# Six-axis collaborative arm that serves coffee

**Who needs it and why**
- A firm rents out self-service coffee counters to offices, fairs and stations.
- The arm carries an open cup from machine to guest, with nobody behind the counter.
- Units move between sites every few weeks. Guests lean on them, and coffee is spilled on them.

**What it must do**
- Carry 3 kg at the tool flange.
- Set an upright cup down as far as 600 mm from the base's axis, at counter level.
- Turn every axis at up to 180°/s.
- Return to a taught place within 0.1 mm.
- Carry a full 12 oz paper cup: 90 mm over the rim's bead, 85 mm below it, 60 mm at the foot, 113 mm high.
- Give the cup a resting place on the counter.

**What it must fit**
- Base: four M6 on a 110 mm circle, as on our other frames.
- Tool side: ISO 9409-1-50-4-M6.
- Existing control box: 48 V DC, 200 W mean, two-channel stop.
- Counter space: 320 × 320 mm with the cable, the cup's resting place apart.
- Mass: 22 kg at most, without the control box.

**Hard use and safety**
- IP54; wiped down daily, with nothing for guests to snag.
- No damage from 170 N at the tool flange, or from a hand leaning with 100 N on the tip of the cup holder.
- Loss of power must not let the arm fall.
- ISO 10218-1.
- One technician exchanges the arm on site with hand tools; the counter's fixings stay.

**Volume and price**
- 600 a year.
- A middle-priced product: cost matters, but a failed hire costs more than a better part.

**Maker**
- A robot builder with machining, sheet metal, assembly and test bays, and regular suppliers of castings, forgings, mouldings, extrusions, electronics, gears and motors.

The designer's answer:

## What the counter asks of the shoulder

The links are 280 and 240 mm, with wrist steps of 102 mm and 100 mm to the flange. The flange can therefore stand 280 + 240 + √(102² + 100²) = 663 mm from the shoulder axis. There, 3 kg needs 3 × 9.81 × 0.663 = 19.5 N m. I estimate the arm beyond the shoulder at 11 kg, with its centre 0.36 m out: 39 N m more. The shoulder must hold about 58 N m.

The 170 N load gives 170 × 0.663 + 39 = 152 N m. That is an overload to survive without damage, not to hold.

## Six joints from two drives

| Choice | Taken | Alternative, and why it loses |
|---|---|---|
| Wrist | Three offset joints, each with its own drive | Three axes through one point need shafts or belts through the forearm, and housings of their own |
| Drive sizes | Three large, three small | All small: 14 N m against 58. All large: about 1 kg more at each wrist joint, 0.55 m out on average, adds 16 N m; 74 exceeds the 60 available |
| Reducer | Strain wave, 101:1 | A planetary gear with 3′ of backlash moves the flange 0.00087 × 663 = 0.6 mm |
| Cup holder | Passive fork | A gripper needs power and squeezes a thin paper wall |
| Cables | Through hollow shafts | An outside hose can be snagged and is hard to wipe |

| Axis | Holding load | Rated / peak | Brake at the joint |
|---|---|---|---|
| J2 shoulder | 58 N m | 60 / 107 | 101 |
| J3 elbow | 3 × 9.81 × 0.383 + 6.3 × 9.81 × 0.25 = 27 N m | 60 / 107 | 101 |
| J4 first wrist joint | 3 × 9.81 × 0.143 + 3.6 × 9.81 × 0.07 = 7 N m | 14 / 36 | 30 |

J1 carries no weight about its upright axis, but shares the large drive. J5 and J6 share the small one: the payload asks 3 × 9.81 × 0.1 = 3 N m of J5, and nothing of J6 while it is centred on the flange. The large motor gives 0.8 × 101 × 0.75 = 60.6 N m, rated as 60. At 3,100 rpm it turns the joint at 3,100 / 101 × 6 = 184°/s.

## A drive that is finished before it gets its housing

The gear's output faces the neighbouring link, and motor, brake, encoders and drive board follow toward the cap. The boards are Ø68 in a large joint and the housing's shoulder opens to Ø69. A complete drive can thus be run in on the bench, and its housing slid over it afterwards.

A housed size 20 reducer is Ø90, as large as the housing itself. I take the bare gear set in an Ø82 crossed roller bearing made to order. It bears 500 N m of tilting moment at rest, against 152. The price is a special part.

The wave generator is rigid on the shaft, so the gear's recess and the front bearing's seat in the motor carrier must share one axis. Both are finished in one chucking. The rear bearing locates the shaft; the front one floats on a 135 N spring.

Eight M3 screws on a Ø76 circle clamp the large drive: 8 × 3.5 kN × 0.15 × 0.038 m = 160 N m by friction. Two 4 mm dowels take what a collision adds. Their slots are free radially, so the Ø84 seat alone centres the drive.

## Links that cover their own screws

Each housing is a T of two barrels, with a drive in one and a port on the other. The port takes a drive's output flange, or the turned ring of an arm tube, on eight radial screws. The next housing's skirt, the tube or the grey band covers them. Three housings of each size are identical. A one-piece upper arm would need a die of its own, so a drawn tube joins two housings instead. At its bonded ends it is Ø89.6 outside and Ø84 inside: 152,000 / 16,070 mm³ = 9.5 MPa, and about three times that beside the pin holes, against a yield of about 240. Flush seams set its diameter, not strength.

## Holding a full cup

The fork's seat is Ø86 under a 90 mm bead, which gives 2 mm of support a side while the tapered wall hangs free. The mouth is 76 mm, so a guest lifts the cup about 40 mm and draws it out. At the thinnest place a tine is about 5 mm wide and 17 mm deep. With 100 N on the tip, 19 mm away, the stress there is 1,900 / 240 = 8 MPa. It rises further back, where the lever grows and the tine is cored. The blade's root also twists, and needs a load test.

## Materials and processes at 600 arms a year

| Pieces | Material | Process, and what it asks of the shape |
|---|---|---|
| Housings, elbow bend, foot | Aluminium A356 | Gravity die casting; sand cores form the closed rooms of housings and bend, and the foot has 2° draft |
| Arm tubes | 6061-T6 | Drawn tube, skimmed and bored at the ends |
| Carriers, bearing plates, spiders, port rings, tool head and flange | 6061-T6 | Turned, then milled or drilled; round shapes |
| Output flanges, cable tubes | 7075-T6 | Turned |
| Motor shafts | 42CrMo4 | Turned, hardened under the seals, ground |
| Caps, cable hood | ABS | Injection moulded; 2.2 mm walls, 1° draft |
| Fork / cup stand | Copolyester / PP | Injection moulded; cored out |
| Gaskets, band, light ring | Silicone | Compression moulded |
| Seam rings | Wool felt | Die cut, oiled |
| Mounting plate | S235, 6 mm | Laser cut, powder coated |
| Boards | FR4 | Placed and reflowed |

Gears, motors, brakes, encoder rings, bearings, seals and connectors are bought.

## Wires that twist with the joints

Power, stop lines and CAN run from board to board through a cable tube that turns with each output and shields the wires from the fast shaft. Six wires pass the first five joints and four the last. From mid-range a joint turns up to 175° either way. Over 120 mm of free wire that is 1,460°/m, and over 107 mm in the wrist 1,640°/m. Finely stranded wires lie loose there, gripped at both ends. Their life needs a cycling test.

One line feeds control and gate supplies, the other the brake coils. Each stop channel opens one of them, so either closes all brakes without a program.

## Building it and exchanging it

1. Build and run in the drives.
2. Bolt the foot to its plate. Build from the foot to the upper arm, and from the tool head back to the elbow. The halves meet under the grey band.
3. Fit the tool board, light ring and flange, then gaskets and caps.
4. Fit the fork and the cup stand, connect the supply and screw the hood over it.

On site, the hood comes off first, then four M6 bolts and one plug free the arm; plate and dowels stay. To change a drive in the workshop, its cap and housing come off first.

## Verdict on each target

The model below still lacks two things asked for here: a second safety channel, and a brake release that frees a trapped guest without letting the arm sink. No arm may go out to guests without them, nor without the battery for the brake release in its control box.

- **3 kg:** to be tested. With the load's centre at the flange the shoulder needs 58 of its 60 N m by estimate; 3 kg centred at the cup's place needs slightly more than 60, so holding it there for long takes a stronger shoulder motor or a shorter reach.
- **Cup at 600 mm:** met. With the cup in its stand, the wrist is 97 mm above the shoulder: √(520² − 97²) + 182 = 693 mm, before the side offset.
- **180°/s:** met on the motors' rated speed, 184°/s; with 3 kg at full reach it is to be tested.
- **0.1 mm:** to be tested.
- **Cup and resting place:** met; the bowl leaves 5 mm round the cup's foot.
- **Base and tool patterns:** met; four M6 on Ø110 in the foot, and four M6 on Ø50 with a Ø63 spigot, Ø31.5 recess and 6 mm dowel at the flange.
- **Counter space:** met, 280 × 290 mm; the plug ends 108 mm and its hood 147 mm from the axis, above the plate.
- **22 kg:** met by estimate, 19 kg.
- **48 V:** met; motors, brakes, drive boards and tool board are all fed with it. **200 W mean:** to be tested. **Two-channel stop:** met in the arm's wiring, but the box must feed the two separate lines and take up the braking energy; to be tested with it.
- **IP54:** to be tested. **Nothing to snag:** missed at the fork, whose tines stick out. The plug stands 44 mm out from the foot with the cable behind it, so a hood on the plate covers both, down to the cable's slot; its two screws add to an exchange. Question to the buyer: may the tines stay, since the cup leaves between them?
- **170 N:** to be tested. At full reach it exceeds the 101 N m of the shoulder and base brakes, so the arm sinks or swings; the gears bear 191 N m briefly. A leaning guest can thus press the flange onto a hand with about (152 − 101) / 0.663 = 77 N, which must be measured with the other contact forces. Stronger brakes would load the gears beyond their 107 N m at every brake stop, and make the arm harder to push off a trapped guest.
- **100 N on the holder:** to be tested, once the stress in the cored tine and the blade's root is worked out. At full reach the shoulder slips here too: 100 × 0.745 + 39 = 113.5 N m against 101.
- **Loss of power:** holding is met, 101 against 58 N m. The sag before the brakes grip is to be tested.
- **ISO 10218-1:** missed; to be assessed once the second channel is designed. Contact is sensed from motor current only, and axis limits are in software without hard stops. A second, independent channel must watch force, speed and axis limits and open the stop. Its sensors, its own processor and the time it may take are still to be worked out. Measured contact forces must set the speed beside guests. Freeing a brake needs the control box. A 48 V, 0.5 Ah battery added there feeds the release, so that a trapped guest can be freed in a power cut: 0.3 A for the drive boards, 0.125 A for one brake and 0.075 A allowed for the joint selector make 0.5 A, which it gives for an hour. Somebody must hold the arm up meanwhile, or it sinks onto the guest. With nobody behind the counter that stays open: a release that frees the guest without letting the arm sink must be designed.
- **Exchange on site:** met, with four bolts, one plug, the hood's two screws and about 15 kg to lift; the taught places must be checked afterwards.
- **600 a year:** the processes suit it. **Price:** not costed; dies, moulds and the special bearing must be quoted before release.

The reducer's and encoder's catalogue data must be confirmed with their suppliers before ordering.

design.py (build123d, millimetres) builds the pieces and their assembly, and ends with product, the parts list, where each made piece names the folder of its shop programs. Its other words: bodies: what moves as one, the first standing still; joins: how the copies of a body hold; joints: a tree, each at 0 in the pose drawn; couples: gears, screws, belts and cables; order: each copy with the way it comes from, and how far; show: about six seconds of the product at work; stands: false if it is held, hung or bolted down; mounted: what a wall, door or bench holds; yearly: how many are made in a year; spec: the ratings, loads, sizes and flows of such a product; drives: what moves each axis; tools: tool points with their payload; unit: two parts of one bought reducer or screw; harnesses: wires and cables with their ends, holds and runs, cut to length; tolerances: datums, sizes and fits that matter, by piece. Part 1 of 3:

FILE: design.py
"""Six-axis collaborative arm for 3 kg, with a cup fork, on a counter plate."""
import functools
import math
from dataclasses import dataclass
from types import SimpleNamespace

from build123d import *


# ---------------------------------------------------------------- axes and pose
SHOULDER_HEIGHT, UPPER_ARM, FOREARM = 140, 280, 240
WRIST_STEP, FLANGE_REACH = 102, 100
POSE = (0, -77.5, 87, -11, 90, 45)  # the controller's angles, J1 to J6
LIMITS = ((-175, 175), (-265, 85), (-150, 150), (-265, 85), (-175, 175), (-175, 175))
# The controller also keeps the links apart: with J5 within 70 degrees of zero J4 stays between -235 and 55, or the last cap meets the forearm
SPEED = 180
RATIO = 101  # 200 and 202 teeth, flexspline held

# ---------------------------------------------------------------- fits and fasteners
SLIP, BOND, TUBE_BOND, PRESS, BEARING_FIT, GEAR_FIT, SEAL_PLAY = 0.04, 0.06, 0.15, 0.04, 0.01, 0.006, 0.1  # on the shaft's diameter
GROUND_PRESS, SQUEEZE = 0.03, 0.2  # on a ground seat's diameter; a side, where rubber or a spring presses
TRACK_RELIEF, CAM_STEP = 0.06, 1  # a seal's track is so much smaller than the seat behind it: bearing and cam pass without touching
LEAD, EDGE = 0.5, 0.3  # lead-in chamfer, broken edge
PITCH = {2: 0.4, 2.5: 0.45, 3: 0.5, 4: 0.7, 6: 1, 8: 1.25, 10: 0.75, 15: 1, 16: 1.5}
CLEAR = {2.5: 2.9, 3: 3.4, 4: 4.5, 6: 6.6, 8: 9}
CAP_HEAD = {2.5: (4.5, 2), 3: (5.5, 2.5), 4: (7, 3), 6: (10, 5), 8: (13, 6)}  # ISO 4762: head, key
SUNK_HEAD, SUNK_BY = 2.24, 0.3  # ISO 10642: head in diameters; its depth under a round face
POINT_ANGLE = 118
CORD, GROOVE_W, GROOVE_DEPTH = 1.5, 2, 1.17  # O-rings
FACE_GROOVE = {0.8: (1.1, 0.6), 1: (1.4, 0.75), CORD: (GROOVE_W, GROOVE_DEPTH)}  # by cord: width, depth; 22 to 25 % squeeze
DOWEL_D, DOWEL_L, TORQUE_DOWEL, HUB_SCREW = 3, 8, (4, 10), (2, 2.5)
DOWEL_PRESS, DOWEL_FLOAT, SLOT_LEAD = 0.02, 0.15, 0.4  # a torque dowel: tight in the housing, free either way along the carrier's slot

# ---------------------------------------------------------------- sizes that both joints share
WALL, SEAM, BLEND, PORT_STEP = 3.5, 0.5, 7, 0.2
SEAT_DEPTH, SEAT_T, PORT_SCREWS = 4, 5, 8  # the socket that takes an output flange
SEAL_STEP, SEAL_TOP, STEP_ANGLE = 0.5, 1.5, 30  # the O-ring passes the radial holes unsqueezed, and seals in a narrower bore behind them
SKIRT_PLAY, SHOULDER_PLAY = 0.5, 0.5
SHOULDER_T, SPOT_DEPTH, SPOT_D, COARSE_M3, FINE_M3 = 5, 1, 6.5, 3.6, 3.2
MARK_D, MARK_DEPTH, MARK_BACK = 2, 0.5, 2.2  # zero mark beside a seam
SKIRT_MARK_ANGLE = 270  # a joint's two marks meet at J1 90, J2 -180, J3 0, J4 -180, J5 -90 and J6 90 degrees
GASKET_T, GASKET_GAP, GASKET_LIP = 3.3, 2.6, 1
CAP_WALL, CAP_BEVEL, CAP_EDGE, DRAFT = 2.2, 9, 1.5, 1
CAP_SCREW_IN, CAP_SCREW_SINK, CAP_RECESS_D = 4, 3, 5.2
BOSS_R, BOSS_L, COLLAR_D, COLLAR_IN = 3.5, 13, 5, 1
CAP_ANGLES = (45, 135, 225, 315)
PILLAR_ANGLES, PLATE_ANGLES, BRAKE_ANGLES = (60, 180, 300), (0, 120, 240), (0, 120, 240)
MOTOR_LEAD_ANGLE, BRAKE_LEAD_ANGLE, LEAD_SLOT = 90, 150, (12, 7)
SPLINE_RECESS, SPLINE_PILOT, BRIM_T, FLEX_WALL, RACE_GAP, ROLLER_D = 2, 2, 2.5, 0.7, 0.05, 4
SPLINE_SCREW_L, HOUSING_SCREW_L, GEAR_THREAD, GEAR_RECESS_D = 20, 18, 5.8, 6
FLEX_PLAY, FELT_LAP, RACE_RELIEF = 1, 1.5, (1.5, 0.5)
WAVE_T, WAVE_W, WAVES = 1.2, 2.5, 4  # the preload spring as fitted
CLIP_T, CLIP_W, CLIP_GROOVE, CLIP_ROOM = 1.2, 1.75, (1.25, 0.4), 1.8  # snap ring behind the rear bearing
CARRIER_T, NOSE_L, GEAR_COLLAR_L, GEAR_RELIEF, LIP_T, PLATE_LIP = 5.5, 7.5, 5.5, 0.1, 1, 1.5
END_TURNS, PLATE_T, PILOT_L, CAM_L = 3.5, 4, 1.5, 10
POLE_PAIRS, POLE_W, TRACK_STEP = 32, 1.28, 3.6  # an encoder ring's master track, and the nonius track inside it, as the iC-MU reads them
READ_R = POLE_PAIRS * POLE_W / math.pi - TRACK_STEP / 2
RING_D, RING_T, RING_HUB, HUB_WALL = 29, 1.5, 3.5, 3
CHIP_H, SOLDER_T, AIR_GAP, SET_RANGE = 0.9, 0.05, 0.35, 0.5  # a ring slides either way until it lies on a feeler foil on its chip
READ_GAP = CHIP_H + SOLDER_T + AIR_GAP
RING_BEARING, RING_FLANGE, RING_PLAY = (20, 27, 4), (28.5, 0.8), 0.4  # F6704 on the output ring's hub: bore, outside, width; its flange
SPIDER_FOOT, SPIDER_UNDER, SPIDER_TOP, SPIDER_WALL, SPIDER_SEAT = 2, 1.6, 3.6, 2, 3.5  # heights over the encoder board; wall; room round a pillar
SPIDER_R, SPIDER_ARM, SPIDER_FILLET = 16.5, 8, 3.5
BOARD_T, PILLAR_AF, PILLAR_STUD, PILLAR_THREAD, BOARD_HOLE, ENCODER_UP = 1.6, 4, 8, 5.2, 2.7, 7
GROMMET_HOLE, GROMMET_LIP, GRIP_D, BUNDLE_D = 11, 1.5, 2.5, 3.1  # a board lifts off over the bus plug
PLUG_IN, ENCODER_PLUG_IN, BRAKE_PLUG_ANGLE, ENCODER_ANGLE = 7, 11, 158, 270  # sockets on a drive board
LEAD_ANGLE, NOTCH_W, NOTCH_DEPTH = 124, 10, 4.5  # a joint's own leads pass its boards in notches

# ---------------------------------------------------------------- nets of the plugs, from pin 1
BUS_NETS, TOOL_BUS_NETS = ("+48V", "CONTROL", "CANH", "GND", "BRAKES", "CANL"), ("+48V", "CANH", "GND", "CANL")
MOTOR_NETS, BRAKE_NETS = ("U", "V", "W"), ("BRAKE_FEED", "BRAKE")
ENCODER_NETS = ("+5V", "GND", "SCK", "MOSI", "MISO", "CS_MOTOR", "CS_OUTPUT")
TOOL_NETS, BUTTON_NETS = ("TOOL_FEED", "GND", "DI0", "DI1", "DO0", "DO1", "AI", "AO"), ("GUIDE", "RECORD")


@dataclass(eq=False)
class Size:
    """One size of joint. z runs along its axis toward the cap, x along the side port."""
    name: str
    r: float
    nose: float  # centre to the turning seam
    port: float  # centre to the port's seam
    rim: float
    cap_edge: float
    crown: float
    cap_screw_l: float
    spigot_d: float
    spigot_l: float
    screw_up: float  # seam to the radial screws
    spline_up: float  # seam to the reducer
    socket_d: float
    window_d: float
    port_screw: tuple
    pin_angle: float  # of the cross pin in an arm tube
    gear: int
    gear_name: str  # the catalogue gear whose sizes and ratings it has
    gear_d: float
    gear_l: float
    tilt_nm: float  # what the roller bearing bears at rest
    housing_angles: tuple  # the flexspline's screws: those that also hold the housing
    carrier_angles: tuple  # and those that hold the drive together without it
    dowel_angles: tuple
    spline_d: float
    spline_l: float
    spline_circle: float
    spline_screws: int
    spline_recess: float  # for their heads
    felt_t: float
    flex_d: float
    diaphragm_d: float
    brim_ring: tuple  # O-rings on the gear's two faces: bore, cord
    spline_ring: tuple
    motor_sink: float  # how far the motor lies in the carrier's flange
    stator_d: float
    stack: float
    rotor_d: float
    rotor_bore: float
    bearing: tuple  # number, bore, outside, width
    wave: tuple  # preload spring: sheet, free height, newtons as fitted
    shaft_seal: tuple  # bore, outside, width
    tip_seal: tuple
    shaft_bore: float
    square: float
    tail_d: float
    brake_d: float
    brake_l: float
    board_pillar: float
    tube_plug_r: float  # the inner bus socket on the drive board
    rated: float  # N m at the joint
    peak: float
    motor_nm: float
    motor_amps: float
    brake_nm: float
    grams: dict

    def __post_init__(s):
        s.port_r, s.bore_r = s.r - PORT_STEP, s.r - WALL
        s.cap_circle = s.r - CAP_SCREW_IN
        s.dowel_circle = s.socket_d / 2 - 4.5
        s.seal_d, s.ring_bore_r = s.socket_d - 2 * SEAL_STEP, s.socket_d / 2 - 7.5
        s.ring_top = s.spigot_l + 0.5
        s.gear_circle, s.gear_angles = s.gear_d / 2 - 3, sorted(s.housing_angles + s.carrier_angles)
        s.race_r, s.torque_circle = (s.spline_circle + s.gear_circle) / 2, s.gear_circle + 0.7
        s.race_bore_r = s.flex_d / 2 + 2
        s.carrier_r, s.pillar_circle = s.stator_d / 2 + 4, s.stator_d / 2 + 2
        s.brake_circle, s.lead_circle = s.brake_d / 2 - 3, s.stator_d / 2 - 2
        s.board_r = s.carrier_r  # the finished drive passes the housing's shoulder with its boards on
        s.tube_d, s.tube_end_d, s.tube_bore = s.shaft_bore - 1, s.shaft_bore - 2, s.shaft_bore - 4
        s.tube_top_d = s.tube_d - 0.5  # leaves a 1 mm wall under the flat
        s.journal_d, s.bearing_d, s.bearing_w = s.bearing[1:]
        s.cam_bore, s.foot_r = s.tip_seal[0] + CAM_STEP, s.pillar_circle - SPIDER_SEAT - SPIDER_WALL
        # levels, from the output to the cap
        s.z_flange = -s.nose - SEAT_DEPTH
        s.z_spline = s.spline_up - s.nose
        s.z_tip = s.z_spline - s.tip_seal[2] - 0.5
        s.z_tube = s.z_tip - 1
        s.z_race = s.z_spline + s.spline_l
        s.z_gear = s.z_spline + s.gear_l
        s.z_cam = s.z_spline + 0.5
        s.z_nose = s.z_gear - NOSE_L - s.motor_sink
        s.z_front = s.z_gear - 0.5 - s.motor_sink
        s.z_shoulder = s.z_gear + CARRIER_T
        s.z_floor = s.z_shoulder - s.motor_sink
        s.z_room = s.z_shoulder + SHOULDER_T + SPOT_DEPTH
        s.z_stack = s.z_floor + 1 + END_TURNS
        s.z_leads = s.z_stack + s.stack + END_TURNS
        s.z_plate = s.z_leads + 2 * PILOT_L
        s.z_brake = s.z_plate + PLATE_T
        s.z_rear = s.z_brake - s.bearing_w
        s.z_disc = s.z_brake + s.brake_l - 4
        s.z_encoder = s.z_brake + s.brake_l + ENCODER_UP
        s.z_hub = s.z_encoder - READ_GAP - RING_T - RING_HUB
        s.z_tail = s.z_hub - SET_RANGE
        s.z_spider = s.z_encoder + BOARD_T
        s.z_ring = s.z_spider + READ_GAP
        s.z_guide = s.z_ring + RING_T + RING_PLAY
        s.z_board = s.z_spider + SPIDER_FOOT + s.board_pillar
        s.brake_screw_l = 16 if s.brake_l > 12 else 12
        s.z_brake_seat = s.z_brake + s.brake_screw_l - 5


# Everything from spigot_d on is inside the housings
LARGE = Size("Large", r=45, nose=61, port=55, rim=47.5, cap_edge=68, crown=70.5, cap_screw_l=25,
             spigot_d=84, spigot_l=11.5, screw_up=5.7, spline_up=9, socket_d=76, window_d=56, port_screw=(4, 10), pin_angle=0,
             gear=20, gear_name="component set SHG-20-100-2A", gear_d=82, gear_l=29, tilt_nm=500,
             housing_angles=(15, 75, 105, 165, 195, 255, 285, 345), carrier_angles=(45, 135, 225, 315), dowel_angles=(0, 210),
             spline_d=70, spline_l=7.5, spline_circle=31, spline_screws=16, spline_recess=5.5, felt_t=6,
             flex_d=50.5, diaphragm_d=70, brim_ring=(70, 0.8), spline_ring=(54, 1),
             motor_sink=2.5, stator_d=60, stack=20, rotor_d=37, rotor_bore=28, bearing=(6805, 25, 37, 7), wave=(0.5, 2, 135),
             shaft_seal=(25, 32, 4), tip_seal=(20, 26, 4), shaft_bore=16, square=21, tail_d=20,
             brake_d=52, brake_l=14, board_pillar=6, tube_plug_r=19, rated=60, peak=107, motor_nm=0.8, motor_amps=5.5, brake_nm=1,
             grams=dict(spline=100, inner=175, outer=235, flex=95, cam=100, stator=315, rotor=66, brake=180, disc=12))
SMALL = Size("Small", r=40, nose=53, port=49, rim=46.5, cap_edge=64, crown=66, cap_screw_l=20,
             spigot_d=73, spigot_l=9.5, screw_up=5, spline_up=7, socket_d=66, window_d=48, port_screw=(3, 8), pin_angle=180,
             gear=14, gear_name="simple unit SHG-14-100-2SO", gear_d=70, gear_l=23.5, tilt_nm=200,
             housing_angles=(22.5, 67.5, 157.5, 202.5, 247.5, 337.5), carrier_angles=(112.5, 292.5), dowel_angles=(90, 225),
             spline_d=50, spline_l=6, spline_circle=22, spline_screws=8, spline_recess=3.5, felt_t=4,
             flex_d=35, diaphragm_d=53.6, brim_ring=(55, CORD), spline_ring=(37, 0.8),
             motor_sink=0, stator_d=50, stack=10, rotor_d=28, rotor_bore=20, bearing=(6803, 17, 26, 5), wave=(0.3, 1.8, 70),
             shaft_seal=(17, 23, 3), tip_seal=(14, 20, 3), shaft_bore=12, square=15, tail_d=14,
             brake_d=42, brake_l=12, board_pillar=10, tube_plug_r=13, rated=14, peak=36, motor_nm=0.22, motor_amps=2, brake_nm=0.3,
             grams=dict(spline=40, inner=90, outer=190, flex=50, cam=40, stator=135, rotor=28, brake=100, disc=7))
RECESS_BAND, SEAT_POSITION = {LARGE: [-0.018, 0.004], SMALL: [-0.016, 0.004]}, 0.02  # a carrier's recess for the reducer

# ---------------------------------------------------------------- links
BAND_W, BAND_PROUD = 18, 0.3
UPPER_TUBE_L = UPPER_ARM - 2 * LARGE.port - BAND_W
ELBOW_RUN, ELBOW_DROP = 61, LARGE.port
ELBOW_WALL, ELBOW_SPIGOT, ELBOW_SILL, ELBOW_SECTIONS = 4.5, 20, 20, 9
FORE_TUBE_L = FOREARM - SMALL.port - ELBOW_RUN
TUBE_GAP, TUBE_WALL, TUBE_LAP, RING_WALL = 0.2, 4, 20, 4
RING_END = {LARGE: BAND_W + TUBE_LAP, SMALL: SMALL.ring_top + TUBE_LAP}

# ---------------------------------------------------------------- foot and plate
FOOT_R, FOOT_RIM, FOOT_H = 64, 19, SHOULDER_HEIGHT - LARGE.nose
FOOT_DRAFT, FOOT_BORE_R, FOOT_KNEE, FOOT_WALL = 2, 52, 40, 5
FOOT_CIRCLE, FOOT_ANGLES, FOOT_SEAT, FOOT_SPOT_D = 55, (45, 135, 225, 315), 19, 12  # four M6 on a 110 mm circle
POCKET_FLOOR, POCKET_R, POCKET_FLARE = 20, 6.5, 36
FOOT_DOWEL, FOOT_DOWEL_CIRCLE, FOOT_DOWEL_ANGLES = (5, 10), 58, (90, 270)
FOOT_SLOT, FOOT_DOWEL_DEPTH = (7, 5.02), 5  # the first dowel locates the foot; the second only clocks it, in a radial slot
INLET_Z, INLET_FACE, INLET_THREAD, INLET_SPOT_D, INLET_L, PLUG_L = 13, 62, 16, 21, 14, 46
PLUG_THREAD, PLUG_D, INLET_HEX, INLET_MOUTH, INLET_BORE = 15, 19, (18, 4), 14, 12  # M15 x 1 hybrid connector, 3 + PE + 5
POWER_PINS, SIGNAL_PINS = (1, (0, 120, 180, 240)), (0.6, (40, 80, 280, 320))  # diameter and angles; PE is the first, and a fifth signal pin stands in the middle
PIN_CIRCLE, PIN_L, EARTH_LEADS_BY = 4, 6, 1.5
CORD_D, BOOT_L = 7, 16  # the plug's clamp grips the supply cable and its screen
EARTH_CIRCLE, EARTH_ANGLE, EARTH_POCKET, EARTH_SCREW = 56, 22.5, (11, 7), (4, 8)  # under the foot, on bare metal
EARTH_WASHER, LUG_T = (4.3, 8, 0.5), 0.8  # DIN 6798 A
BASE_X, BASE_W, BASE_T, BASE_CORNER, BASE_TURN = (-120, 160), 290, 6, 20, 45
BASE_BOLTS = [(x, y) for x in (-95, 95) for y in (-118, 118)]
COUNTER_TOP = 6  # z = 0 lies at the tips of the screws that go into the counter, which is left out
CABLE_SLOT_X, CABLE_SLOT = 130, (62, 24)
SPARE_HOLES, SPARE_D = [(-28, 85), (24, 112)], 6
HOOD_X, HOOD_W, HOOD_H, HOOD_CORNER, HOOD_EDGE, HOOD_GAP = (30, 147), 69, 28, 12, 5, 1  # over plug, cable and slot; its near end is cut off round the foot
HOOD_EAR, HOOD_EAR_T, HOOD_SCREW, HOOD_SCREW_Y = (102, 16), 3.5, (4, 8), 43

# ---------------------------------------------------------------- tool head; z = 0 at its seam, the tool toward -z
HEAD_L, LIGHT_W, LIGHT_WALL = 14, 3, 3
LIGHT_FREE_W = 3.6  # the soft light ring is its own seal
TOOL_FACE = FLANGE_REACH - SMALL.nose
TOOL_SPIGOT_D, TOOL_SPIGOT_L, TOOL_RECESS_D, TOOL_RECESS_L = 63, 6.5, 31.5, 6.2  # ISO 9409-1-50-4-M6
TOOL_CIRCLE, TOOL_THREAD_L, TOOL_DOWEL, TOOL_DOWEL_ANGLE = 25, 8, (6, 12), 225  # ISO 9409-1-50-4-M6
HEAD_CIRCLE, HEAD_SCREW_L, HEAD_SCREW_SEAT = 33, 25, 37
HEAD_ANGLES, LAMP_ANGLES = [22.5 + 45 * k for k in range(8)], [45 * k for k in range(8)]
HEAD_WEB, HEAD_WINDOW_D, HEAD_ROOM_D, HEAD_PILOT_D, HEAD_PILOT_L = 10, 30, 54, 59, 2
LAMP_SLOT, TOOL_FLOOR, TOOL_BOARD_D, TOOL_BOARD_CIRCLE, SPACER_L = 8, 34.5, 52, 22, 3
TOOL_BOARD_ANGLES = (22.5, 157.5, 247.5)
TOOL_PLUG_R, TOOL_BUS_ANGLE, TOOL_WELL_D, TOOL_WELL_FLOOR = 12, 225, 38, 38.5
FITTING_Z, FITTING_THREAD, FITTING_SPOT_D, FITTING_SINK, FITTING_L, SOCKET_DEPTH = 29, 10, 14, 2.5, 12, 8.5
BUTTON_ANGLES, TOOL_SOCKET_ANGLE = (45, 315), 135

# ---------------------------------------------------------------- fork, cup and stand
FORK_DISC_R, FORK_DISC_T, FORK_TOP, FORK_T, FORK_W = 32, 10, 7, 17, 96
FORK_CORNER, FORK_L, FORK_MOUTH, CUP_REACH = 20, 104, 76, 82
GUSSET, FORK_ANGLES, FORK_SCREW, FORK_RECESS = (26, 24, 8), (0, 90, 270), (6, 12), (11, 4.5)
FORK_WALL, FORK_SIDE, FORK_BOSS_D, FORK_SLEEVE_D = 2.2, 3.2, 14, 8
FORK_RIB, FORK_RIBS, FORK_WAIST, FORK_BAR_ANGLES = 2.2, (-27, -9, 9, 27), 18, (45, 315)
FORK_FILLET = 1  # inside corners, about half the wall
FORK_SEAT_D, FORK_SEAT_DRAFT = 86, 2  # a 12 oz paper cup hangs by its bead, with its wall free
CUP_RIM_D, CUP_TOP_D, CUP_FOOT_D, CUP_H, CUP_WALL, CUP_BEAD = 90, 85, 60, 113, 0.6, 2.8
STAND_AT, STAND_H, STAND_FOOT_R, STAND_TOP_R, STAND_TWIST = (-345, -373), 48, 49.5, 43.5, 15
STAND_BORE_D, STAND_FLOOR_D, STAND_DEPTH, STAND_HOLES, STAND_TURN = 77, 70, 24, 25, -37.5
STAND_WALL, STAND_SCREW = 2, (4, 30)


# ================================================================ helpers
def slope(degrees):
    return math.tan(math.radians(degrees))


def polar(r, angle, z=0):
    return Vector(r * math.cos(math.radians(angle)), r * math.sin(math.radians(angle)), z)


def spaced(count, half_step=False):
    return [360 / count * (k + half_step / 2) for k in range(count)]


def on_face(r, angles, z, down=False):
    """Places on a bolt circle; their z points out of the metal."""
    return [Rot(0, 0, a) * Pos(r, 0, z) * Rot(180 * down, 0, 0) for a in angles]


def on_rim(r, angles, z):
    return [Rot(0, 0, a) * Pos(r, 0, z) * Rot(0, 90, 0) for a in angles]


def eased(points):
    """An outline of (r, z); a third number chamfers that corner."""
    out = []
    for k, (r, z, *size) in enumerate(points):
        if not size:
            out.append((r, z))
            continue
        for other in (points[k - 1], points[(k + 1) % len(points)]):
            f = size[0] / math.hypot(other[0] - r, other[1] - z)
            out.append((r + (other[0] - r) * f, z + (other[1] - z) * f))
    return out


def half_section(points):
    with BuildSketch(Plane.XZ) as sketch:
        Polygon(*eased(points), align=None)
    return sketch.sketch


def ring_outline(bore, outside, z0, z1):
    return [(bore / 2, z0), (outside / 2, z0), (outside / 2, z1), (bore / 2, z1)]


def turned(points):
    with BuildPart() as part:
        revolve(half_section(points), Axis.Z)
    return part.part


@dataclass
class Holes:
    """A pattern of like holes. kind: drill, flat (a spot face or counterbore), tap or ream."""
    name: str
    places: list
    d: float
    depth: float
    kind: str = "drill"
    through: bool = False
    sink: float = 0  # countersink's diameter at the mouth
    above: float = 0  # metal that stands over the mouth

    @property
    def drill_d(self):
        return round(self.d - 0.2, 1) if self.kind == "ream" else round(self.d - (PITCH[self.d] if self.kind == "tap" else 0), 2)

    @property
    def drill_depth(self):
        return self.depth + (0 if self.through else {"tap": 1.6 * PITCH.get(self.d, 0), "ream": 0.6}.get(self.kind, 0))

    @property
    def point(self):
        return 0 if self.kind == "flat" else self.drill_d / 2 / slope(POINT_ANGLE / 2)


def drill(*patterns):
    """Cuts hole patterns into the piece that is being built."""
    for h in patterns:
        r, top = h.d / 2, h.above + 0.1
        outline = [(0, top), (h.sink / 2 + top, top), (r, r - h.sink / 2)] if h.sink else [(0, top), (r, top)]
        outline.append((r, -h.depth))
        if h.drill_depth > h.depth:
            outline += [(h.drill_d / 2, -h.depth), (h.drill_d / 2, -h.drill_depth)]
        tool = turned(outline + [(0, -h.drill_depth - (0 if h.through else h.point))])
        with Locations(*h.places):
            add(tool, mode=Mode.SUBTRACT)


def groove_outline(d, z):
    return ring_outline(d - 2 * GROOVE_DEPTH, d + 1, z - GROOVE_W / 2, z + GROOVE_W / 2)


def face_groove(ring, z, way):
    """The groove for an O-ring in a face at z; way points into the metal."""
    middle, (width, depth) = sum(ring), FACE_GROOVE[ring[1]]
    return ring_outline(middle - width, middle + width, *sorted((z, z + way * depth)))


def face_ring_z(ring, z, way):
    return z + way * (FACE_GROOVE[ring[1]][1] - ring[1] / 2)


def hexagon(across, z):
    with BuildSketch(Plane.XY.offset(z)) as sketch:
        RegularPolygon(across / 2, 6, major_radius=False, rotation=30)
    return sketch.sketch


# ================================================================ the port: z = 0 at its seam, the spigot toward +z
# An output flange sits in the spigot on sunk radial screws, and the next housing's skirt covers them
def port_place(j):
    return Pos(j.port, 0, 0) * Rot(0, 90, 0)


def step_in(r, step, z, way=1):
    """A bore narrows over a flat cone, which leads a seal or a pilot in."""
    return [(r, z), (r - step, z + way * step / slope(STEP_ANGLE))]


def socket_wall(j):
    return [*step_in(j.socket_d / 2, SEAL_STEP, SEAL_TOP, -1), (j.seal_d / 2, -SEAT_DEPTH)]


def plug_wall(j, seam=0):
    """The end that goes into a socket: a nose for the O-ring, then the pilot."""
    nose, step = (j.seal_d - SEAL_PLAY) / 2, seam + SEAL_TOP
    return [(nose, seam - SEAT_DEPTH, LEAD), (nose, step), ((j.socket_d - SLIP) / 2, step + LEAD)]


def add_port(j, at=Location()):
    r, bore = (j.spigot_d - TUBE_BOND) / 2, j.socket_d / 2
    spigot = turned([(0, -1), (r, -1), (r, j.spigot_l, EDGE), (0, j.spigot_l)])
    socket = turned([(0, j.spigot_l), (bore + LEAD, j.spigot_l), (bore, j.spigot_l - LEAD), *socket_wall(j), (0, -SEAT_DEPTH)])
    add(at * spigot)
    add(at * socket, mode=Mode.SUBTRACT)


def sunk_holes(name, d, places, depth):
    return Holes(name, places, CLEAR[d], depth, through=True, sink=SUNK_HEAD * d + 2 * SUNK_BY)


def port_screw_holes(j, at=Location()):
    places = [at * p for p in on_rim(j.spigot_d / 2, spaced(PORT_SCREWS), j.screw_up)]
    return sunk_holes("port screws", j.port_screw[0], places, (j.spigot_d - j.socket_d) / 2 + 1)


def dowel_hole(places, d=DOWEL_D, depth=DOWEL_L / 2 + 0.2, through=False):
    return Holes("dowel", places, d, depth, "ream", through, sink=d + 2 * EDGE)


def port_dowel_hole(j, at=Location()):
    return dowel_hole([at * p for p in on_face(j.dowel_circle, [0], -SEAT_DEPTH)])


def zero_mark(r, at=Location(), angle=0):
    return Holes("zero mark", [at * p for p in on_rim(r, [angle], -MARK_BACK)], MARK_D, MARK_DEPTH, above=0.6)


# ================================================================ housings, caps, gaskets
def tee(j, stock=0):
    """The outside of a housing: two barrels with a blended crotch."""
    with BuildPart() as part:
        with Locations((0, 0, -j.nose + SEAM - stock)):
            Cylinder(j.r, j.nose + j.crown, rotation=(0, 0, 180), align=(Align.CENTER, Align.CENTER, Align.MIN))
        with Locations(Rot(0, 90, 0)):
            Cylinder(j.port_r, j.port + stock, align=(Align.CENTER, Align.CENTER, Align.MIN))
        fillet([e for e in part.edges() if e.geom_type not in (GeomType.CIRCLE, GeomType.LINE)], BLEND)
        split(bisect_by=Plane.XY.offset(j.rim + stock), keep=Keep.BOTTOM)
    return part.part


def boss_plan(j, z):
    """Four screw bosses that grow out of the wall."""
    with BuildSketch(Plane.XY.offset(z)) as sketch:
        with PolarLocations(j.cap_circle, len(CAP_ANGLES), CAP_ANGLES[0]):
            Circle(BOSS_R)
            Rectangle(BOSS_R, 2 * BOSS_R, align=(Align.MIN, Align.CENTER))
    return sketch.sketch


def housing_room(j, past=1):
    """The cored room behind the shoulder and under the port"""
    with BuildPart() as part:
        with Locations((0, 0, -j.nose)):
            Cylinder(j.bore_r, j.nose + j.rim + past, rotation=(0, 0, 180), align=(Align.CENTER, Align.CENTER, Align.MIN))
        with Locations(Rot(0, 90, 0)):
            Cylinder(j.bore_r - 1, j.port - SEAT_DEPTH - SEAT_T, align=(Align.CENTER, Align.CENTER, Align.MIN))
            Cylinder(j.window_d / 2, j.port, align=(Align.CENTER, Align.CENTER, Align.MIN))
        split(bisect_by=Plane.XY.offset(j.z_room), keep=Keep.TOP)
        extrude(boss_plan(j, j.rim - BOSS_L), BOSS_L + past, mode=Mode.SUBTRACT)
    return part.part


def housing_bores(j):
    """Skirt, seat of the drive and shoulder: diameter and the level at which each ends"""
    return [(j.spigot_d + 2 * SKIRT_PLAY, j.z_race + 8), (j.spigot_d, j.z_shoulder), (2 * (j.carrier_r + SHOULDER_PLAY), j.z_room + 1)]


def torque_dowel_holes(j):
    """Two dowels clock the drive in its housing one way only. The screws' friction carries 160 and 100 N m, the dowels what a collision adds"""
    places, d = on_face(j.torque_circle, j.dowel_angles, j.z_shoulder, True), TORQUE_DOWEL[0]
    return [Holes("dowel lead-ins", places, d + 2 * LEAD, 0), Holes("dowels", places, d - DOWEL_PRESS, SHOULDER_T + SPOT_DEPTH + 0.2, "ream", True)]


def housing_holes(j):
    seat = j.z_shoulder + SHOULDER_T
    return SimpleNamespace(
        front=[Holes("housing screws", on_face(j.gear_circle, j.housing_angles, j.z_shoulder, True), COARSE_M3, SHOULDER_T + 0.2, through=True),
               Holes("carrier screw heads", on_face(j.gear_circle - 0.5, j.carrier_angles, j.z_shoulder, True), SPOT_D + 0.3, SHOULDER_T + SPOT_DEPTH + 0.2, "flat", True)],
        dowels=torque_dowel_holes(j),
        rear=[Holes("screw seats", on_face(j.gear_circle, j.housing_angles, j.z_room), SPOT_D, j.z_room - seat, "flat"),
              Holes("cap pilots", on_face(j.cap_circle, CAP_ANGLES, j.rim), COLLAR_D, COLLAR_IN, "flat"),
              Holes("cap screws", on_face(j.cap_circle, CAP_ANGLES, j.rim - COLLAR_IN), 2.5, 7.5, "tap")],
        port=[port_dowel_hole(j, port_place(j))],
        radial=[port_screw_holes(j, port_place(j)), zero_mark(j.port_r, port_place(j)),
                zero_mark(j.r, Pos(0, 0, SEAM - j.nose + 2 * MARK_BACK), SKIRT_MARK_ANGLE)])


def housing(j):
    (skirt, z_seat), (seat, z_shoulder), (way, z_end) = [(d / 2, z) for d, z in housing_bores(j)]
    mouth, holes = -j.nose + SEAM, housing_holes(j)
    with BuildPart() as part:
        add(tee(j))
        add(housing_room(j), mode=Mode.SUBTRACT)
        revolve(half_section([(0, mouth), (skirt + LEAD, mouth), (skirt, mouth + LEAD), *step_in(skirt, SKIRT_PLAY, z_seat),
                              (seat, z_shoulder), (way, z_shoulder), (way, z_end), (0, z_end)]), Axis.Z, mode=Mode.SUBTRACT)
        add_port(j, port_place(j))
        drill(*holes.front, *holes.dowels, *holes.rear, *holes.port, *holes.radial)
    return part.part


def cap_body(j, wall=0):
    """The cap's outside, or with a wall the room under it."""
    foot = j.rim + GASKET_GAP
    r, edge, crown = j.r - wall, j.cap_edge - wall, j.crown - wall
    with BuildPart() as part:
        with BuildSketch(Plane.XZ) as sketch:
            Polygon((0, foot), (r, foot), (r - (edge - foot) * slope(DRAFT), edge), (j.r - CAP_BEVEL, crown), (0, crown), align=None)
            fillet([v for v in sketch.vertices() if abs(v.Y - edge) < 1e-6], CAP_EDGE if not wall else 0.8)
        revolve(axis=Axis.Z)
    return part.part


def cap_room(j):
    foot = j.rim + GASKET_GAP
    with BuildPart() as part:
        add(cap_body(j, CAP_WALL))
        extrude(boss_plan(j, foot), j.crown - foot, taper=-DRAFT, mode=Mode.SUBTRACT)
    return part.part


def cap_screw_ways(j):
    """Collar under the cap, hole through it, and recess for the head."""
    foot, tip, seat = j.rim + GASKET_GAP, j.rim - COLLAR_IN, j.cap_edge - CAP_SCREW_SINK
    collar, hole, recess, lean = COLLAR_D / 2 - 0.15, BOARD_HOLE / 2, CAP_RECESS_D / 2, slope(DRAFT)
    return (turned([(0, tip), (collar, tip), (collar + (foot - tip) * lean, foot), (0, foot)]),
            turned([(0, tip), (hole, tip), (hole + (seat - tip) * lean * 0.6, seat), (recess - 0.1, seat),
                    (recess - 0.1 + (j.crown - seat) * lean, j.crown), (0, j.crown)]))


def cap(j):
    collar, way = cap_screw_ways(j)
    with BuildPart() as part:
        add(cap_body(j))
        add(cap_room(j), mode=Mode.SUBTRACT)
        with PolarLocations(j.cap_circle, len(CAP_ANGLES), CAP_ANGLES[0]):
            add(collar)
            add(way, mode=Mode.SUBTRACT)
    return part.part


def gasket(j):
    with BuildPart() as part:
        with BuildSketch():
            Circle(j.r)
            Circle(j.bore_r - GASKET_LIP, mode=Mode.SUBTRACT)
            with PolarLocations(j.cap_circle, len(CAP_ANGLES), CAP_ANGLES[0]):
                Circle(BOSS_R + 0.2)
                Circle(COLLAR_D / 2, mode=Mode.SUBTRACT)
        extrude(amount=GASKET_T)
        with BuildSketch():  # a lip between the bosses centres it in the housing
            Circle(j.bore_r - 0.1)
            Circle(j.bore_r - GASKET_LIP, mode=Mode.SUBTRACT)
            with PolarLocations(j.cap_circle, len(CAP_ANGLES), CAP_ANGLES[0]):
                Rectangle(3 * BOSS_R, 3 * BOSS_R, mode=Mode.SUBTRACT)
        extrude(amount=-GASKET_LIP)
    return part.part


def felt_sizes(j):
    return j.socket_d - 2 * FELT_LAP, j.spigot_d + 2 * (SKIRT_PLAY + SQUEEZE)


def seam_felt(j):
    """An oiled ring behind the turning seam, between the spigot's end and the roller bearing"""
    with BuildPart() as part:
        with BuildSketch():
            Circle(felt_sizes(j)[1] / 2)
            Circle(felt_sizes(j)[0] / 2, mode=Mode.SUBTRACT)
        extrude(amount=j.felt_t)
    return part.part


# ================================================================ turned pieces of a drive
def flange_outline(j):
    r, top, seal = (j.socket_d - SLIP) / 2, j.z_spline + SPLINE_RECESS, j.tip_seal[1] / 2
    relief = j.tip_seal[0] / 2 + 1
    return [(j.tube_end_d / 2, j.z_flange, EDGE), *plug_wall(j, -j.nose), (r, top, EDGE), (j.spline_d / 2, top, LEAD), (j.spline_d / 2, j.z_spline),
            (seal, j.z_spline, LEAD), (seal, j.z_tip), (relief, j.z_tip), (relief, j.z_tube), (j.tube_end_d / 2, j.z_tube, EDGE)]


def flange_groove(j):
    return j.seal_d - SEAL_PLAY, j.z_flange + 2.5


def spline_groove(j):
    """An O-ring on the circular spline keeps the grease from the screw holes."""
    return face_groove(j.spline_ring, j.z_spline, -1)


def spline_places(j, z):
    return on_face(j.spline_circle, spaced(j.spline_screws, True), z, True)


def flange_holes(j):
    d, length = j.port_screw
    seat = j.z_flange + j.spline_recess
    thread = round(length + SUNK_BY - (j.spigot_d - j.socket_d) / 2 + 1.6 * PITCH[d], 1)
    return SimpleNamespace(
        front=[Holes("screw recesses", spline_places(j, j.z_flange), GEAR_RECESS_D, seat - j.z_flange, "flat"),
               Holes("spline screws", spline_places(j, seat), CLEAR[3], j.z_spline - seat + 0.2, through=True),
               dowel_hole(on_face(j.dowel_circle, [0], j.z_flange, True), depth=DOWEL_L / 2)],
        radial=[Holes("port screws", on_rim(j.socket_d / 2, spaced(PORT_SCREWS), j.screw_up - j.nose), d, thread, "tap")])


def output_flange(j):
    holes = flange_holes(j)
    with BuildPart() as part:
        revolve(half_section(flange_outline(j)), Axis.Z)
        revolve(half_section(groove_outline(*flange_groove(j))), Axis.Z, mode=Mode.SUBTRACT)
        revolve(half_section(spline_groove(j)), Axis.Z, mode=Mode.SUBTRACT)
        drill(*holes.front, *holes.radial)
    return part.part


def cable_tube_outline(j):
    seat, tail, r = (j.tube_end_d + PRESS) / 2, (j.tube_top_d - SLIP) / 2, j.tube_d / 2
    step, top = j.z_ring - SET_RANGE, j.z_ring + RING_T + RING_HUB
    return [(j.tube_bore / 2, j.z_flange, EDGE), (seat, j.z_flange, EDGE), (seat, j.z_tube), (r, j.z_tube),
            (r, step), (tail, step), (tail, top, EDGE), (j.tube_bore / 2, top, EDGE)]


def tube_flat(j):
    """The output ring's set screw bears on it, so that the ring goes back at the same angle and can't slip: its x, and where it starts."""
    return j.tube_end_d / 2, j.z_ring + RING_T


def cable_tube(j):
    x, z = tube_flat(j)
    with BuildPart() as part:
        revolve(half_section(cable_tube_outline(j)), Axis.Z)
        with Locations((x, 0, z)):
            Box(j.tube_d, j.tube_d, RING_HUB, align=(Align.MIN, Align.CENTER, Align.MIN), mode=Mode.SUBTRACT)
    return part.part


def shaft_front(j, stock=0):
    """Hardened and ground, from the tip: a seal's track, the cam's seat, a seal's track, the bearing's seat."""
    tip, cam, track, journal = (d / 2 + stock for d in (j.tip_seal[0], j.cam_bore + GROUND_PRESS, j.journal_d - TRACK_RELIEF, j.journal_d + BEARING_FIT))
    return [(tip, j.z_tip, LEAD), (tip, j.z_spline), (cam, j.z_spline + CAM_STEP), (cam, j.z_cam + CAM_L), (track, j.z_cam + CAM_L, LEAD),
            (track, j.z_front - LEAD), (journal, j.z_front), (journal, j.z_front + j.bearing_w)]


def shaft_outline(j, stock=0):
    journal = (j.journal_d + BEARING_FIT) / 2 + stock
    seat, collar, brake, tail = (j.rotor_bore - BOND) / 2, j.rotor_bore / 2 + 1.5, j.journal_d / 2 - 0.2, (j.tail_d - SLIP) / 2
    z_abut, z_rotor, top = j.z_front + j.bearing_w, j.z_stack - 0.5, j.z_tail + RING_HUB
    return [(j.shaft_bore / 2, j.z_tip, EDGE), *shaft_front(j, stock), (seat, z_abut), (seat, z_rotor - 2), (collar, z_rotor - 2), (collar, z_rotor), (seat, z_rotor),
            (seat, j.z_rear, EDGE), (journal, j.z_rear), (journal, j.z_brake + 3), (brake, j.z_brake + 4), (brake, j.z_tail, EDGE),
            (tail, j.z_tail), (tail, top, EDGE), (j.shaft_bore / 2, top, EDGE)]


def clip_groove(j):
    width, depth = CLIP_GROOVE
    return j.journal_d - 2 * depth, j.journal_d + 1, j.z_brake, j.z_brake + width


def square_start(j):
    return j.z_disc - 1


def motor_shaft(j):
    with BuildPart() as part:
        revolve(half_section(shaft_outline(j)), Axis.Z)
        revolve(half_section(ring_outline(*clip_groove(j))), Axis.Z, mode=Mode.SUBTRACT)
        with BuildSketch(Plane.XY.offset(square_start(j))):  # four flats drive the brake disc
            Circle(j.journal_d)
            Rectangle(j.square - SLIP, j.square - SLIP, mode=Mode.SUBTRACT)
        extrude(amount=j.z_tail - square_start(j), mode=Mode.SUBTRACT)
    return part.part


def carrier_outline(j, stock=0):
    """Its nose stays clear of the flexing cup. The front bearing floats in it, on the preload spring."""
    nose, rim, lip = j.flex_d / 2 - FLEX_PLAY, (j.spigot_d - SLIP) / 2, j.journal_d / 2 + 1
    seal, bearing, stator = j.shaft_seal[1] / 2, j.bearing_d / 2 - stock, j.stator_d / 2
    z_collar, z_spring = j.z_gear - GEAR_COLLAR_L, j.z_front - WAVE_T
    return [(lip, j.z_nose, EDGE), (nose, j.z_nose, LEAD), (nose, z_collar), (rim, z_collar), (rim, j.z_shoulder, LEAD), (j.carrier_r, j.z_shoulder),
            (j.carrier_r, j.z_plate, EDGE), (stator, j.z_plate, EDGE), (stator, j.z_stack), (stator - 0.7, j.z_stack), (stator - 0.7, j.z_floor),
            (bearing, j.z_floor, LEAD), (bearing, z_spring), (seal, z_spring, EDGE), (seal, j.z_nose + LIP_T), (lip, j.z_nose + LIP_T)]


def carrier_groove(j):
    """An O-ring on the flexspline's brim keeps the grease in."""
    return face_groove(j.brim_ring, j.z_gear, 1)


def carrier_recess(j):
    """The collar round it (K6 on h5) centres the flexspline's brim and the roller bearing on the motor's axis. The brim bears outside the O-ring only."""
    nose, bore, mouth, land = j.flex_d / 2 - FLEX_PLAY, j.gear_d / 2, j.z_gear - GEAR_COLLAR_L, sum(j.brim_ring) / 2
    return [(nose, mouth), (bore + EDGE, mouth), (bore, mouth + EDGE), (bore, j.z_gear), (land, j.z_gear), (land, j.z_gear + GEAR_RELIEF), (nose, j.z_gear + GEAR_RELIEF)]


def carrier_tolerances(j):
    """The front bearing's seat lies true to the recess, and the rigid wave generator with it."""
    recess, seat = [0, -j.gear_d / 2, j.z_gear - GEAR_COLLAR_L / 2], [0, -j.bearing_d / 2, j.z_front + j.bearing_w / 2]
    return {"features": [{"at": recess, "size": RECESS_BAND[j]}, {"at": seat, "size": "H6", "position": SEAT_POSITION}]}


def carrier_holes(j):
    return [Holes("gear screws", on_face(j.gear_circle, j.gear_angles, j.z_shoulder), FINE_M3, CARRIER_T + 0.4, through=True),
            Holes("plate screws", on_face(j.pillar_circle, sorted(PILLAR_ANGLES + PLATE_ANGLES), j.z_plate), 2.5, 7, "tap")]


def dowel_slot():
    """A dowel fits it sideways only, so that the housing's seat alone centres the drive."""
    with BuildPart() as part:
        for z, lead in ((0, SLOT_LEAD), (-SLOT_LEAD, 0), (-CARRIER_T, 0)):
            with BuildSketch(Plane.XY.offset(z)):
                SlotCenterToCenter(2 * DOWEL_FLOAT, TORQUE_DOWEL[0] + SLIP + 2 * lead)
        loft(ruled=True)
    return part.part


def motor_carrier(j):
    with BuildPart() as part:
        revolve(half_section(carrier_outline(j)), Axis.Z)
        revolve(half_section(carrier_recess(j)), Axis.Z, mode=Mode.SUBTRACT)
        revolve(half_section(carrier_groove(j)), Axis.Z, mode=Mode.SUBTRACT)
        drill(*carrier_holes(j))
        with Locations(*on_face(j.torque_circle, j.dowel_angles, j.z_shoulder)):
            add(dowel_slot(), mode=Mode.SUBTRACT)
    return part.part


def bearing_plate_outline(j):
    """The rear bearing locates the shaft both ways: its outer ring is shut in between this plate's lip and the brake."""
    bore, pilot, z_lip = (j.bearing_d - BEARING_FIT) / 2, (j.stator_d - SLIP) / 2, j.z_rear - PLATE_LIP
    lip, boss = j.bearing_d / 2 - PLATE_LIP, j.bearing_d / 2 + 2
    return [(lip, z_lip, EDGE), (boss, z_lip, EDGE), (boss, j.z_plate - PILOT_L), (pilot, j.z_plate - PILOT_L, EDGE), (pilot, j.z_plate),
            (j.carrier_r, j.z_plate), (j.carrier_r, j.z_brake, EDGE), (bore, j.z_brake, LEAD), (bore, j.z_rear), (lip, j.z_rear)]


def bearing_plate_holes(j):
    return [Holes("plate screws", on_face(j.pillar_circle, sorted(PILLAR_ANGLES + PLATE_ANGLES), j.z_brake), BOARD_HOLE, PLATE_T + 0.2, through=True),
            Holes("brake screws", on_face(j.brake_circle, BRAKE_ANGLES, j.z_brake), 2.5, PLATE_T + PILOT_L + 0.2, "tap", True)]


def bearing_plate(j):
    with BuildPart() as part:
        revolve(half_section(bearing_plate_outline(j)), Axis.Z)
        with BuildSketch(Plane.XY.offset(j.z_brake)):  # the motor's leads pass here
            with PolarLocations(j.lead_circle, 1, MOTOR_LEAD_ANGLE):
                SlotOverall(*LEAD_SLOT, rotation=90)
        extrude(amount=-PLATE_T - PILOT_L, mode=Mode.SUBTRACT)
        drill(*bearing_plate_holes(j))
    return part.part


def spider_outline(j):
    """Holds the bearing of the output encoder ring. It stands on the encoder board, so that ring and read head keep their places to each other."""
    bore, hub, room, step = (RING_BEARING[1] - BEARING_FIT) / 2, RING_BEARING[1] / 2 + SPIDER_WALL, RING_D / 2 + LEAD, j.foot_r + SPIDER_WALL
    foot, under, arm, top = j.z_spider + SPIDER_FOOT, j.z_spider + SPIDER_UNDER, j.z_spider + SPIDER_TOP, j.z_guide + RING_BEARING[2] - RING_FLANGE[1]
    return [(j.foot_r, j.z_spider), (j.board_r, j.z_spider), (j.board_r, foot), (step, foot), (step, arm, EDGE), (hub, arm, SPIDER_R - hub), (hub, top, EDGE),
            (bore, top, EDGE), (bore, j.z_guide), (room, j.z_guide), (room, under), (j.foot_r, under)]

def spider_plan(j):
    """Three arms. Their slots let the bearing find its place before the pillars clamp them."""
    with BuildSketch() as plan:
        Circle(SPIDER_R)
        with PolarLocations(0, len(PILLAR_ANGLES), PILLAR_ANGLES[0]):
            Rectangle(j.board_r + 1, SPIDER_ARM, align=(Align.MIN, Align.CENTER))
        fillet([v for v in plan.vertices() if abs(math.hypot(v.X, v.Y) - SPIDER_R) < 1e-6 and abs(v.Y) > 1e-6], SPIDER_FILLET)
        with Locations(*on_face(j.pillar_circle + CLEAR[2.5], PILLAR_ANGLES, 0)):
            SlotCenterToCenter(2 * CLEAR[2.5], CLEAR[2.5], mode=Mode.SUBTRACT)
    return plan.sketch


def encoder_spider(j):
    with BuildPart() as part:
        revolve(half_section(spider_outline(j)), Axis.Z)
        extrude(spider_plan(j), j.z_board, mode=Mode.INTERSECT)
    return part.part


def joint_board_plan(j, bore, lead_angles):
    """Three radial slots centre a board on its pillars."""
    with BuildSketch() as plan:
        Circle(j.board_r)
        Circle(bore / 2, mode=Mode.SUBTRACT)
        with Locations(*on_face(j.pillar_circle + BOARD_HOLE, PILLAR_ANGLES, 0)):
            SlotCenterToCenter(2 * BOARD_HOLE, BOARD_HOLE, mode=Mode.SUBTRACT)
        with Locations(*on_face(j.board_r, lead_angles, 0)):
            RectangleRounded(2 * NOTCH_DEPTH, NOTCH_W, 1.5, mode=Mode.SUBTRACT)
    return plan.sketch


def drive_board_plan(j):
    return joint_board_plan(j, GROMMET_HOLE, (LEAD_ANGLE, ENCODER_ANGLE))


def encoder_board_plan(j):
    return joint_board_plan(j, j.tube_d + 0.6, [LEAD_ANGLE])


def tool_board_plan():
    with BuildSketch() as plan:
        Circle(TOOL_BOARD_D / 2)
        Circle(GROMMET_HOLE / 2, mode=Mode.SUBTRACT)
        with Locations(*on_face(TOOL_BOARD_CIRCLE, TOOL_BOARD_ANGLES, 0)):
            Circle(BOARD_HOLE / 2, mode=Mode.SUBTRACT)
    return plan.sketch


def bare_board(plan):
    with BuildPart() as part:
        extrude(plan, BOARD_T)
    return part.part


# ================================================================ tubes and elbow; z = 0 at the seam of the port that they stand on
def port_ring_outline(j):
    r, bond, end = (j.socket_d - SLIP) / 2, (j.spigot_d - TUBE_BOND) / 2, RING_END[j]
    bore, z_cone = j.spigot_d / 2 - RING_WALL, j.ring_top + 1
    return [(j.ring_bore_r, -SEAT_DEPTH, LEAD), *plug_wall(j), (r, j.ring_top), (bond, j.ring_top, EDGE), (bond, end, EDGE),
            (bore, end, LEAD), (bore, z_cone + RING_WALL), (j.ring_bore_r, z_cone)]


def port_groove(j):
    d, z = flange_groove(j)
    return d, z + j.nose


def cross_pin_hole(r, angle, z, at=Location()):
    """A cross pin clocks a bonded end in its tube, and holds it should the bond fail"""
    return Holes("cross pin", [at * p for p in on_rim(r, [angle], z)], DOWEL_D, ELBOW_WALL + 1, "ream", True)


def ring_pin_hole(j, r):
    return cross_pin_hole(r, j.pin_angle, RING_END[j] - TUBE_LAP / 2)


def elbow_pin_hole(at=Location(), r=SMALL.port_r):
    return cross_pin_hole(r, SMALL.pin_angle, FORE_TUBE_L - ELBOW_SPIGOT / 2, at)


def port_ring_holes(j):
    wall = j.socket_d / 2 - j.ring_bore_r
    return SimpleNamespace(
        front=[dowel_hole(on_face(j.dowel_circle, [0], -SEAT_DEPTH, True), depth=DOWEL_L / 2)],
        radial=[Holes("port screws", on_rim(j.socket_d / 2, spaced(PORT_SCREWS), j.screw_up), j.port_screw[0], wall + 0.5, "tap", True),
                ring_pin_hole(j, j.spigot_d / 2)])


def port_ring(j):
    """The bonded end of an arm tube. It sits in a port as an output flange does"""
    holes = port_ring_holes(j)
    with BuildPart() as part:
        revolve(half_section(port_ring_outline(j)), Axis.Z)
        revolve(half_section(groove_outline(*port_groove(j))), Axis.Z, mode=Mode.SUBTRACT)
        drill(*holes.front, *holes.radial)
    return part.part


def arm_tube_outline(j, length, far_seat):
    """Drawn tube with a seat bored in each end."""
    r, seat, bore = j.port_r, j.spigot_d / 2, j.r - TUBE_WALL
    return [(seat, TUBE_GAP, LEAD), (r, TUBE_GAP, EDGE), (r, length, EDGE), (seat, length, LEAD), (seat, length - far_seat),
            (bore, length - far_seat), (bore, RING_END[j]), (seat, RING_END[j])]


UPPER_TUBE, FORE_TUBE = arm_tube_outline(LARGE, UPPER_TUBE_L, TUBE_LAP), arm_tube_outline(SMALL, FORE_TUBE_L, ELBOW_SPIGOT + LEAD)
UPPER_PINS = [ring_pin_hole(LARGE, LARGE.port_r), cross_pin_hole(LARGE.port_r, LARGE.pin_angle, UPPER_TUBE_L - TUBE_LAP / 2)]
FORE_PINS = [ring_pin_hole(SMALL, SMALL.port_r), elbow_pin_hole()]


def make_upper_arm_tube():
    with BuildPart() as part:
        revolve(half_section(UPPER_TUBE), Axis.Z)
        drill(*UPPER_PINS)
    return part.part


def make_forearm_tube():
    with BuildPart() as part:
        revolve(half_section(FORE_TUBE), Axis.Z)
        drill(*FORE_PINS)
    return part.part


ELBOW_END = Pos(ELBOW_RUN, 0, -ELBOW_DROP) * Rot(0, 90, 0)
ELBOW_TUBE = ELBOW_END * Pos(0, 0, FORE_TUBE_L) * Rot(0, 180, 0)  # where the forearm tube lies, seen from the elbow
ELBOW_SPIGOT_R = (SMALL.spigot_d - TUBE_BOND) / 2
ELBOW_BORE_R = SMALL.spigot_d / 2 - ELBOW_WALL


@functools.cache
def elbow_body(start_r, end_r):
    """A quarter bend that tapers from the elbow joint to the forearm."""
    with BuildPart() as part:
        for k in range(ELBOW_SECTIONS):
            f = k / (ELBOW_SECTIONS - 1)
            sin, cos = math.sin(f * math.pi / 2), math.cos(f * math.pi / 2)
            with BuildSketch(Plane((ELBOW_RUN * (1 - cos), 0, -ELBOW_DROP * sin), x_dir=(cos, 0, sin), z_dir=(-sin, 0, cos))):
                Circle(start_r + (end_r - start_r) * f * f * (3 - 2 * f))
        loft()
    return part.part


def elbow_room():
    roof = -SEAT_DEPTH - SEAT_T
    with BuildPart() as part:
        add(elbow_body(LARGE.r - ELBOW_WALL, ELBOW_BORE_R + 2))
        split(bisect_by=Plane.XY.offset(roof), keep=Keep.BOTTOM)
        split(bisect_by=Plane.YZ.offset(ELBOW_RUN - ELBOW_WALL), keep=Keep.BOTTOM)
        with BuildSketch():
            Circle(LARGE.window_d / 2)
            split(bisect_by=Plane.YZ.offset(ELBOW_SILL), keep=Keep.BOTTOM)
        extrude(amount=roof - 1)
        add(ELBOW_END * turned(ring_outline(0, 2 * ELBOW_BORE_R, -ELBOW_WALL - 1, ELBOW_SPIGOT + 1)))
    return part.part


def elbow_cross_holes():
    return [port_screw_holes(LARGE), elbow_pin_hole(ELBOW_TUBE, SMALL.spigot_d / 2), zero_mark(LARGE.r, angle=90)]


def make_elbow():
    with BuildPart() as part:
        add(elbow_body(LARGE.r, SMALL.port_r))
        add(ELBOW_END * turned([(0, -1), (ELBOW_SPIGOT_R, -1), (ELBOW_SPIGOT_R, ELBOW_SPIGOT, LEAD), (0, ELBOW_SPIGOT)]))
        add_port(LARGE)
        add(elbow_room(), mode=Mode.SUBTRACT)
        drill(port_dowel_hole(LARGE), *elbow_cross_holes())
    return part.part


def make_band():
    """Lies between tube and elbow housing, over the port's screws."""
    with BuildPart() as part:
        with BuildSketch():
            Circle(LARGE.port_r + BAND_PROUD)
            Circle(LARGE.spigot_d / 2 - 2 * SQUEEZE, mode=Mode.SUBTRACT)
        extrude(amount=BAND_W)
    return part.part


# ================================================================ foot and plate
FOOT_PORT = Pos(0, 0, FOOT_H) * Rot(0, 0, FOOT_ANGLES[2])


def pocket_plan(z, grow=0):
    """A bolt pocket seen from above: a round back between two flared sides."""
    r = POCKET_R + grow
    touch = polar(r, 90 + POCKET_FLARE)
    far = touch + polar(30, POCKET_FLARE)
    with BuildSketch(Plane.XY.offset(z)) as sketch:
        with BuildLine(Pos(FOOT_CIRCLE, 0)):
            ThreePointArc((touch.X, touch.Y), (-r, 0), (touch.X, -touch.Y))
            Polyline((touch.X, -touch.Y), (far.X, -far.Y), (far.X, far.Y), (touch.X, touch.Y))
        make_face()
    return sketch.sketch


def foot_body(stock=0):
    lean = slope(FOOT_DRAFT)
    with BuildPart() as pocket:
        loft([pocket_plan(POCKET_FLOOR), pocket_plan(FOOT_H, (FOOT_H - POCKET_FLOOR) * lean)])
    with BuildPart() as part:
        with BuildSketch(Plane.XZ) as sketch:
            Polygon((0, -stock), (FOOT_R + stock * lean, -stock), (FOOT_R - FOOT_RIM * lean, FOOT_RIM), (LARGE.r + 4 * lean, FOOT_H - 4),
                    (LARGE.r - stock * lean, FOOT_H + stock), (0, FOOT_H + stock), align=None)
            fillet([v for v in sketch.vertices() if 0 < v.Y < FOOT_H], 6)
        revolve(axis=Axis.Z)
        with PolarLocations(0, len(FOOT_ANGLES), FOOT_ANGLES[0]):
            add(pocket.part, mode=Mode.SUBTRACT)
    return part.part


def foot_room(stock=0):
    lean, roof, window = slope(FOOT_DRAFT), FOOT_H - SEAT_DEPTH - SEAT_T, LARGE.window_d / 2
    with BuildPart() as rib:  # the wall behind a pocket
        loft([pocket_plan(-5, FOOT_WALL - 1), pocket_plan(FOOT_H, FOOT_WALL - 1 + (FOOT_H + 5) * lean)])
    with BuildPart() as part:
        with BuildSketch(Plane.XZ) as sketch:
            Polygon((0, -stock), (FOOT_BORE_R + stock * lean, -stock), (FOOT_BORE_R - FOOT_KNEE * lean, FOOT_KNEE),
                    (LARGE.r - FOOT_WALL, roof), (window + 0.5, roof), (window, FOOT_H - 2), (0, FOOT_H - 2), align=None)
            fillet([v for v in sketch.vertices() if 0 < v.Y < roof + 1], 2.5)
        revolve(axis=Axis.Z)
        with PolarLocations(0, len(FOOT_ANGLES), FOOT_ANGLES[0]):
            add(rib.part, mode=Mode.SUBTRACT)
    return part.part


EARTH_SEAT = on_face(EARTH_CIRCLE, [EARTH_ANGLE], EARTH_POCKET[1], True)[0]
FOOT_HOLE_AT, FOOT_SLOT_AT = on_face(FOOT_DOWEL_CIRCLE, FOOT_DOWEL_ANGLES, 0, True)


def foot_holes():
    return SimpleNamespace(
        under=[Holes("foot bolts", on_face(FOOT_CIRCLE, FOOT_ANGLES, 0, True), CLEAR[6], POCKET_FLOOR + 0.2, through=True),
               dowel_hole([FOOT_HOLE_AT], FOOT_DOWEL[0], FOOT_DOWEL_DEPTH),
               Holes("earth pocket", on_face(EARTH_CIRCLE, [EARTH_ANGLE], 0, True), *EARTH_POCKET, "flat"),
               Holes("earth screw", [EARTH_SEAT], *EARTH_SCREW, "tap")],
        top=[Holes("bolt seats", on_face(FOOT_CIRCLE, FOOT_ANGLES, POCKET_FLOOR), FOOT_SPOT_D, POCKET_FLOOR - FOOT_SEAT, "flat"),
             port_dowel_hole(LARGE, FOOT_PORT)],
        side=[Holes("socket seat", on_rim(FOOT_R, [0], INLET_Z), INLET_SPOT_D, FOOT_R - INLET_FACE, "flat"),
              Holes("socket", on_rim(INLET_FACE, [0], INLET_Z), INLET_THREAD, INLET_L, "tap", True)],
        radial=[port_screw_holes(LARGE, FOOT_PORT), zero_mark(LARGE.r, FOOT_PORT)])


def make_foot():
    holes = foot_holes()
    with BuildPart() as part:
        add(foot_body())
        add_port(LARGE, FOOT_PORT)
        add(foot_room(), mode=Mode.SUBTRACT)
        with BuildSketch(FOOT_SLOT_AT):
            SlotOverall(*FOOT_SLOT)
        extrude(amount=-FOOT_DOWEL_DEPTH, mode=Mode.SUBTRACT)
        chamfer(part.edges(Select.LAST).group_by(Axis.Z)[0], EDGE)
        drill(*holes.under, *holes.top, *holes.side, *holes.radial)
    return part.part
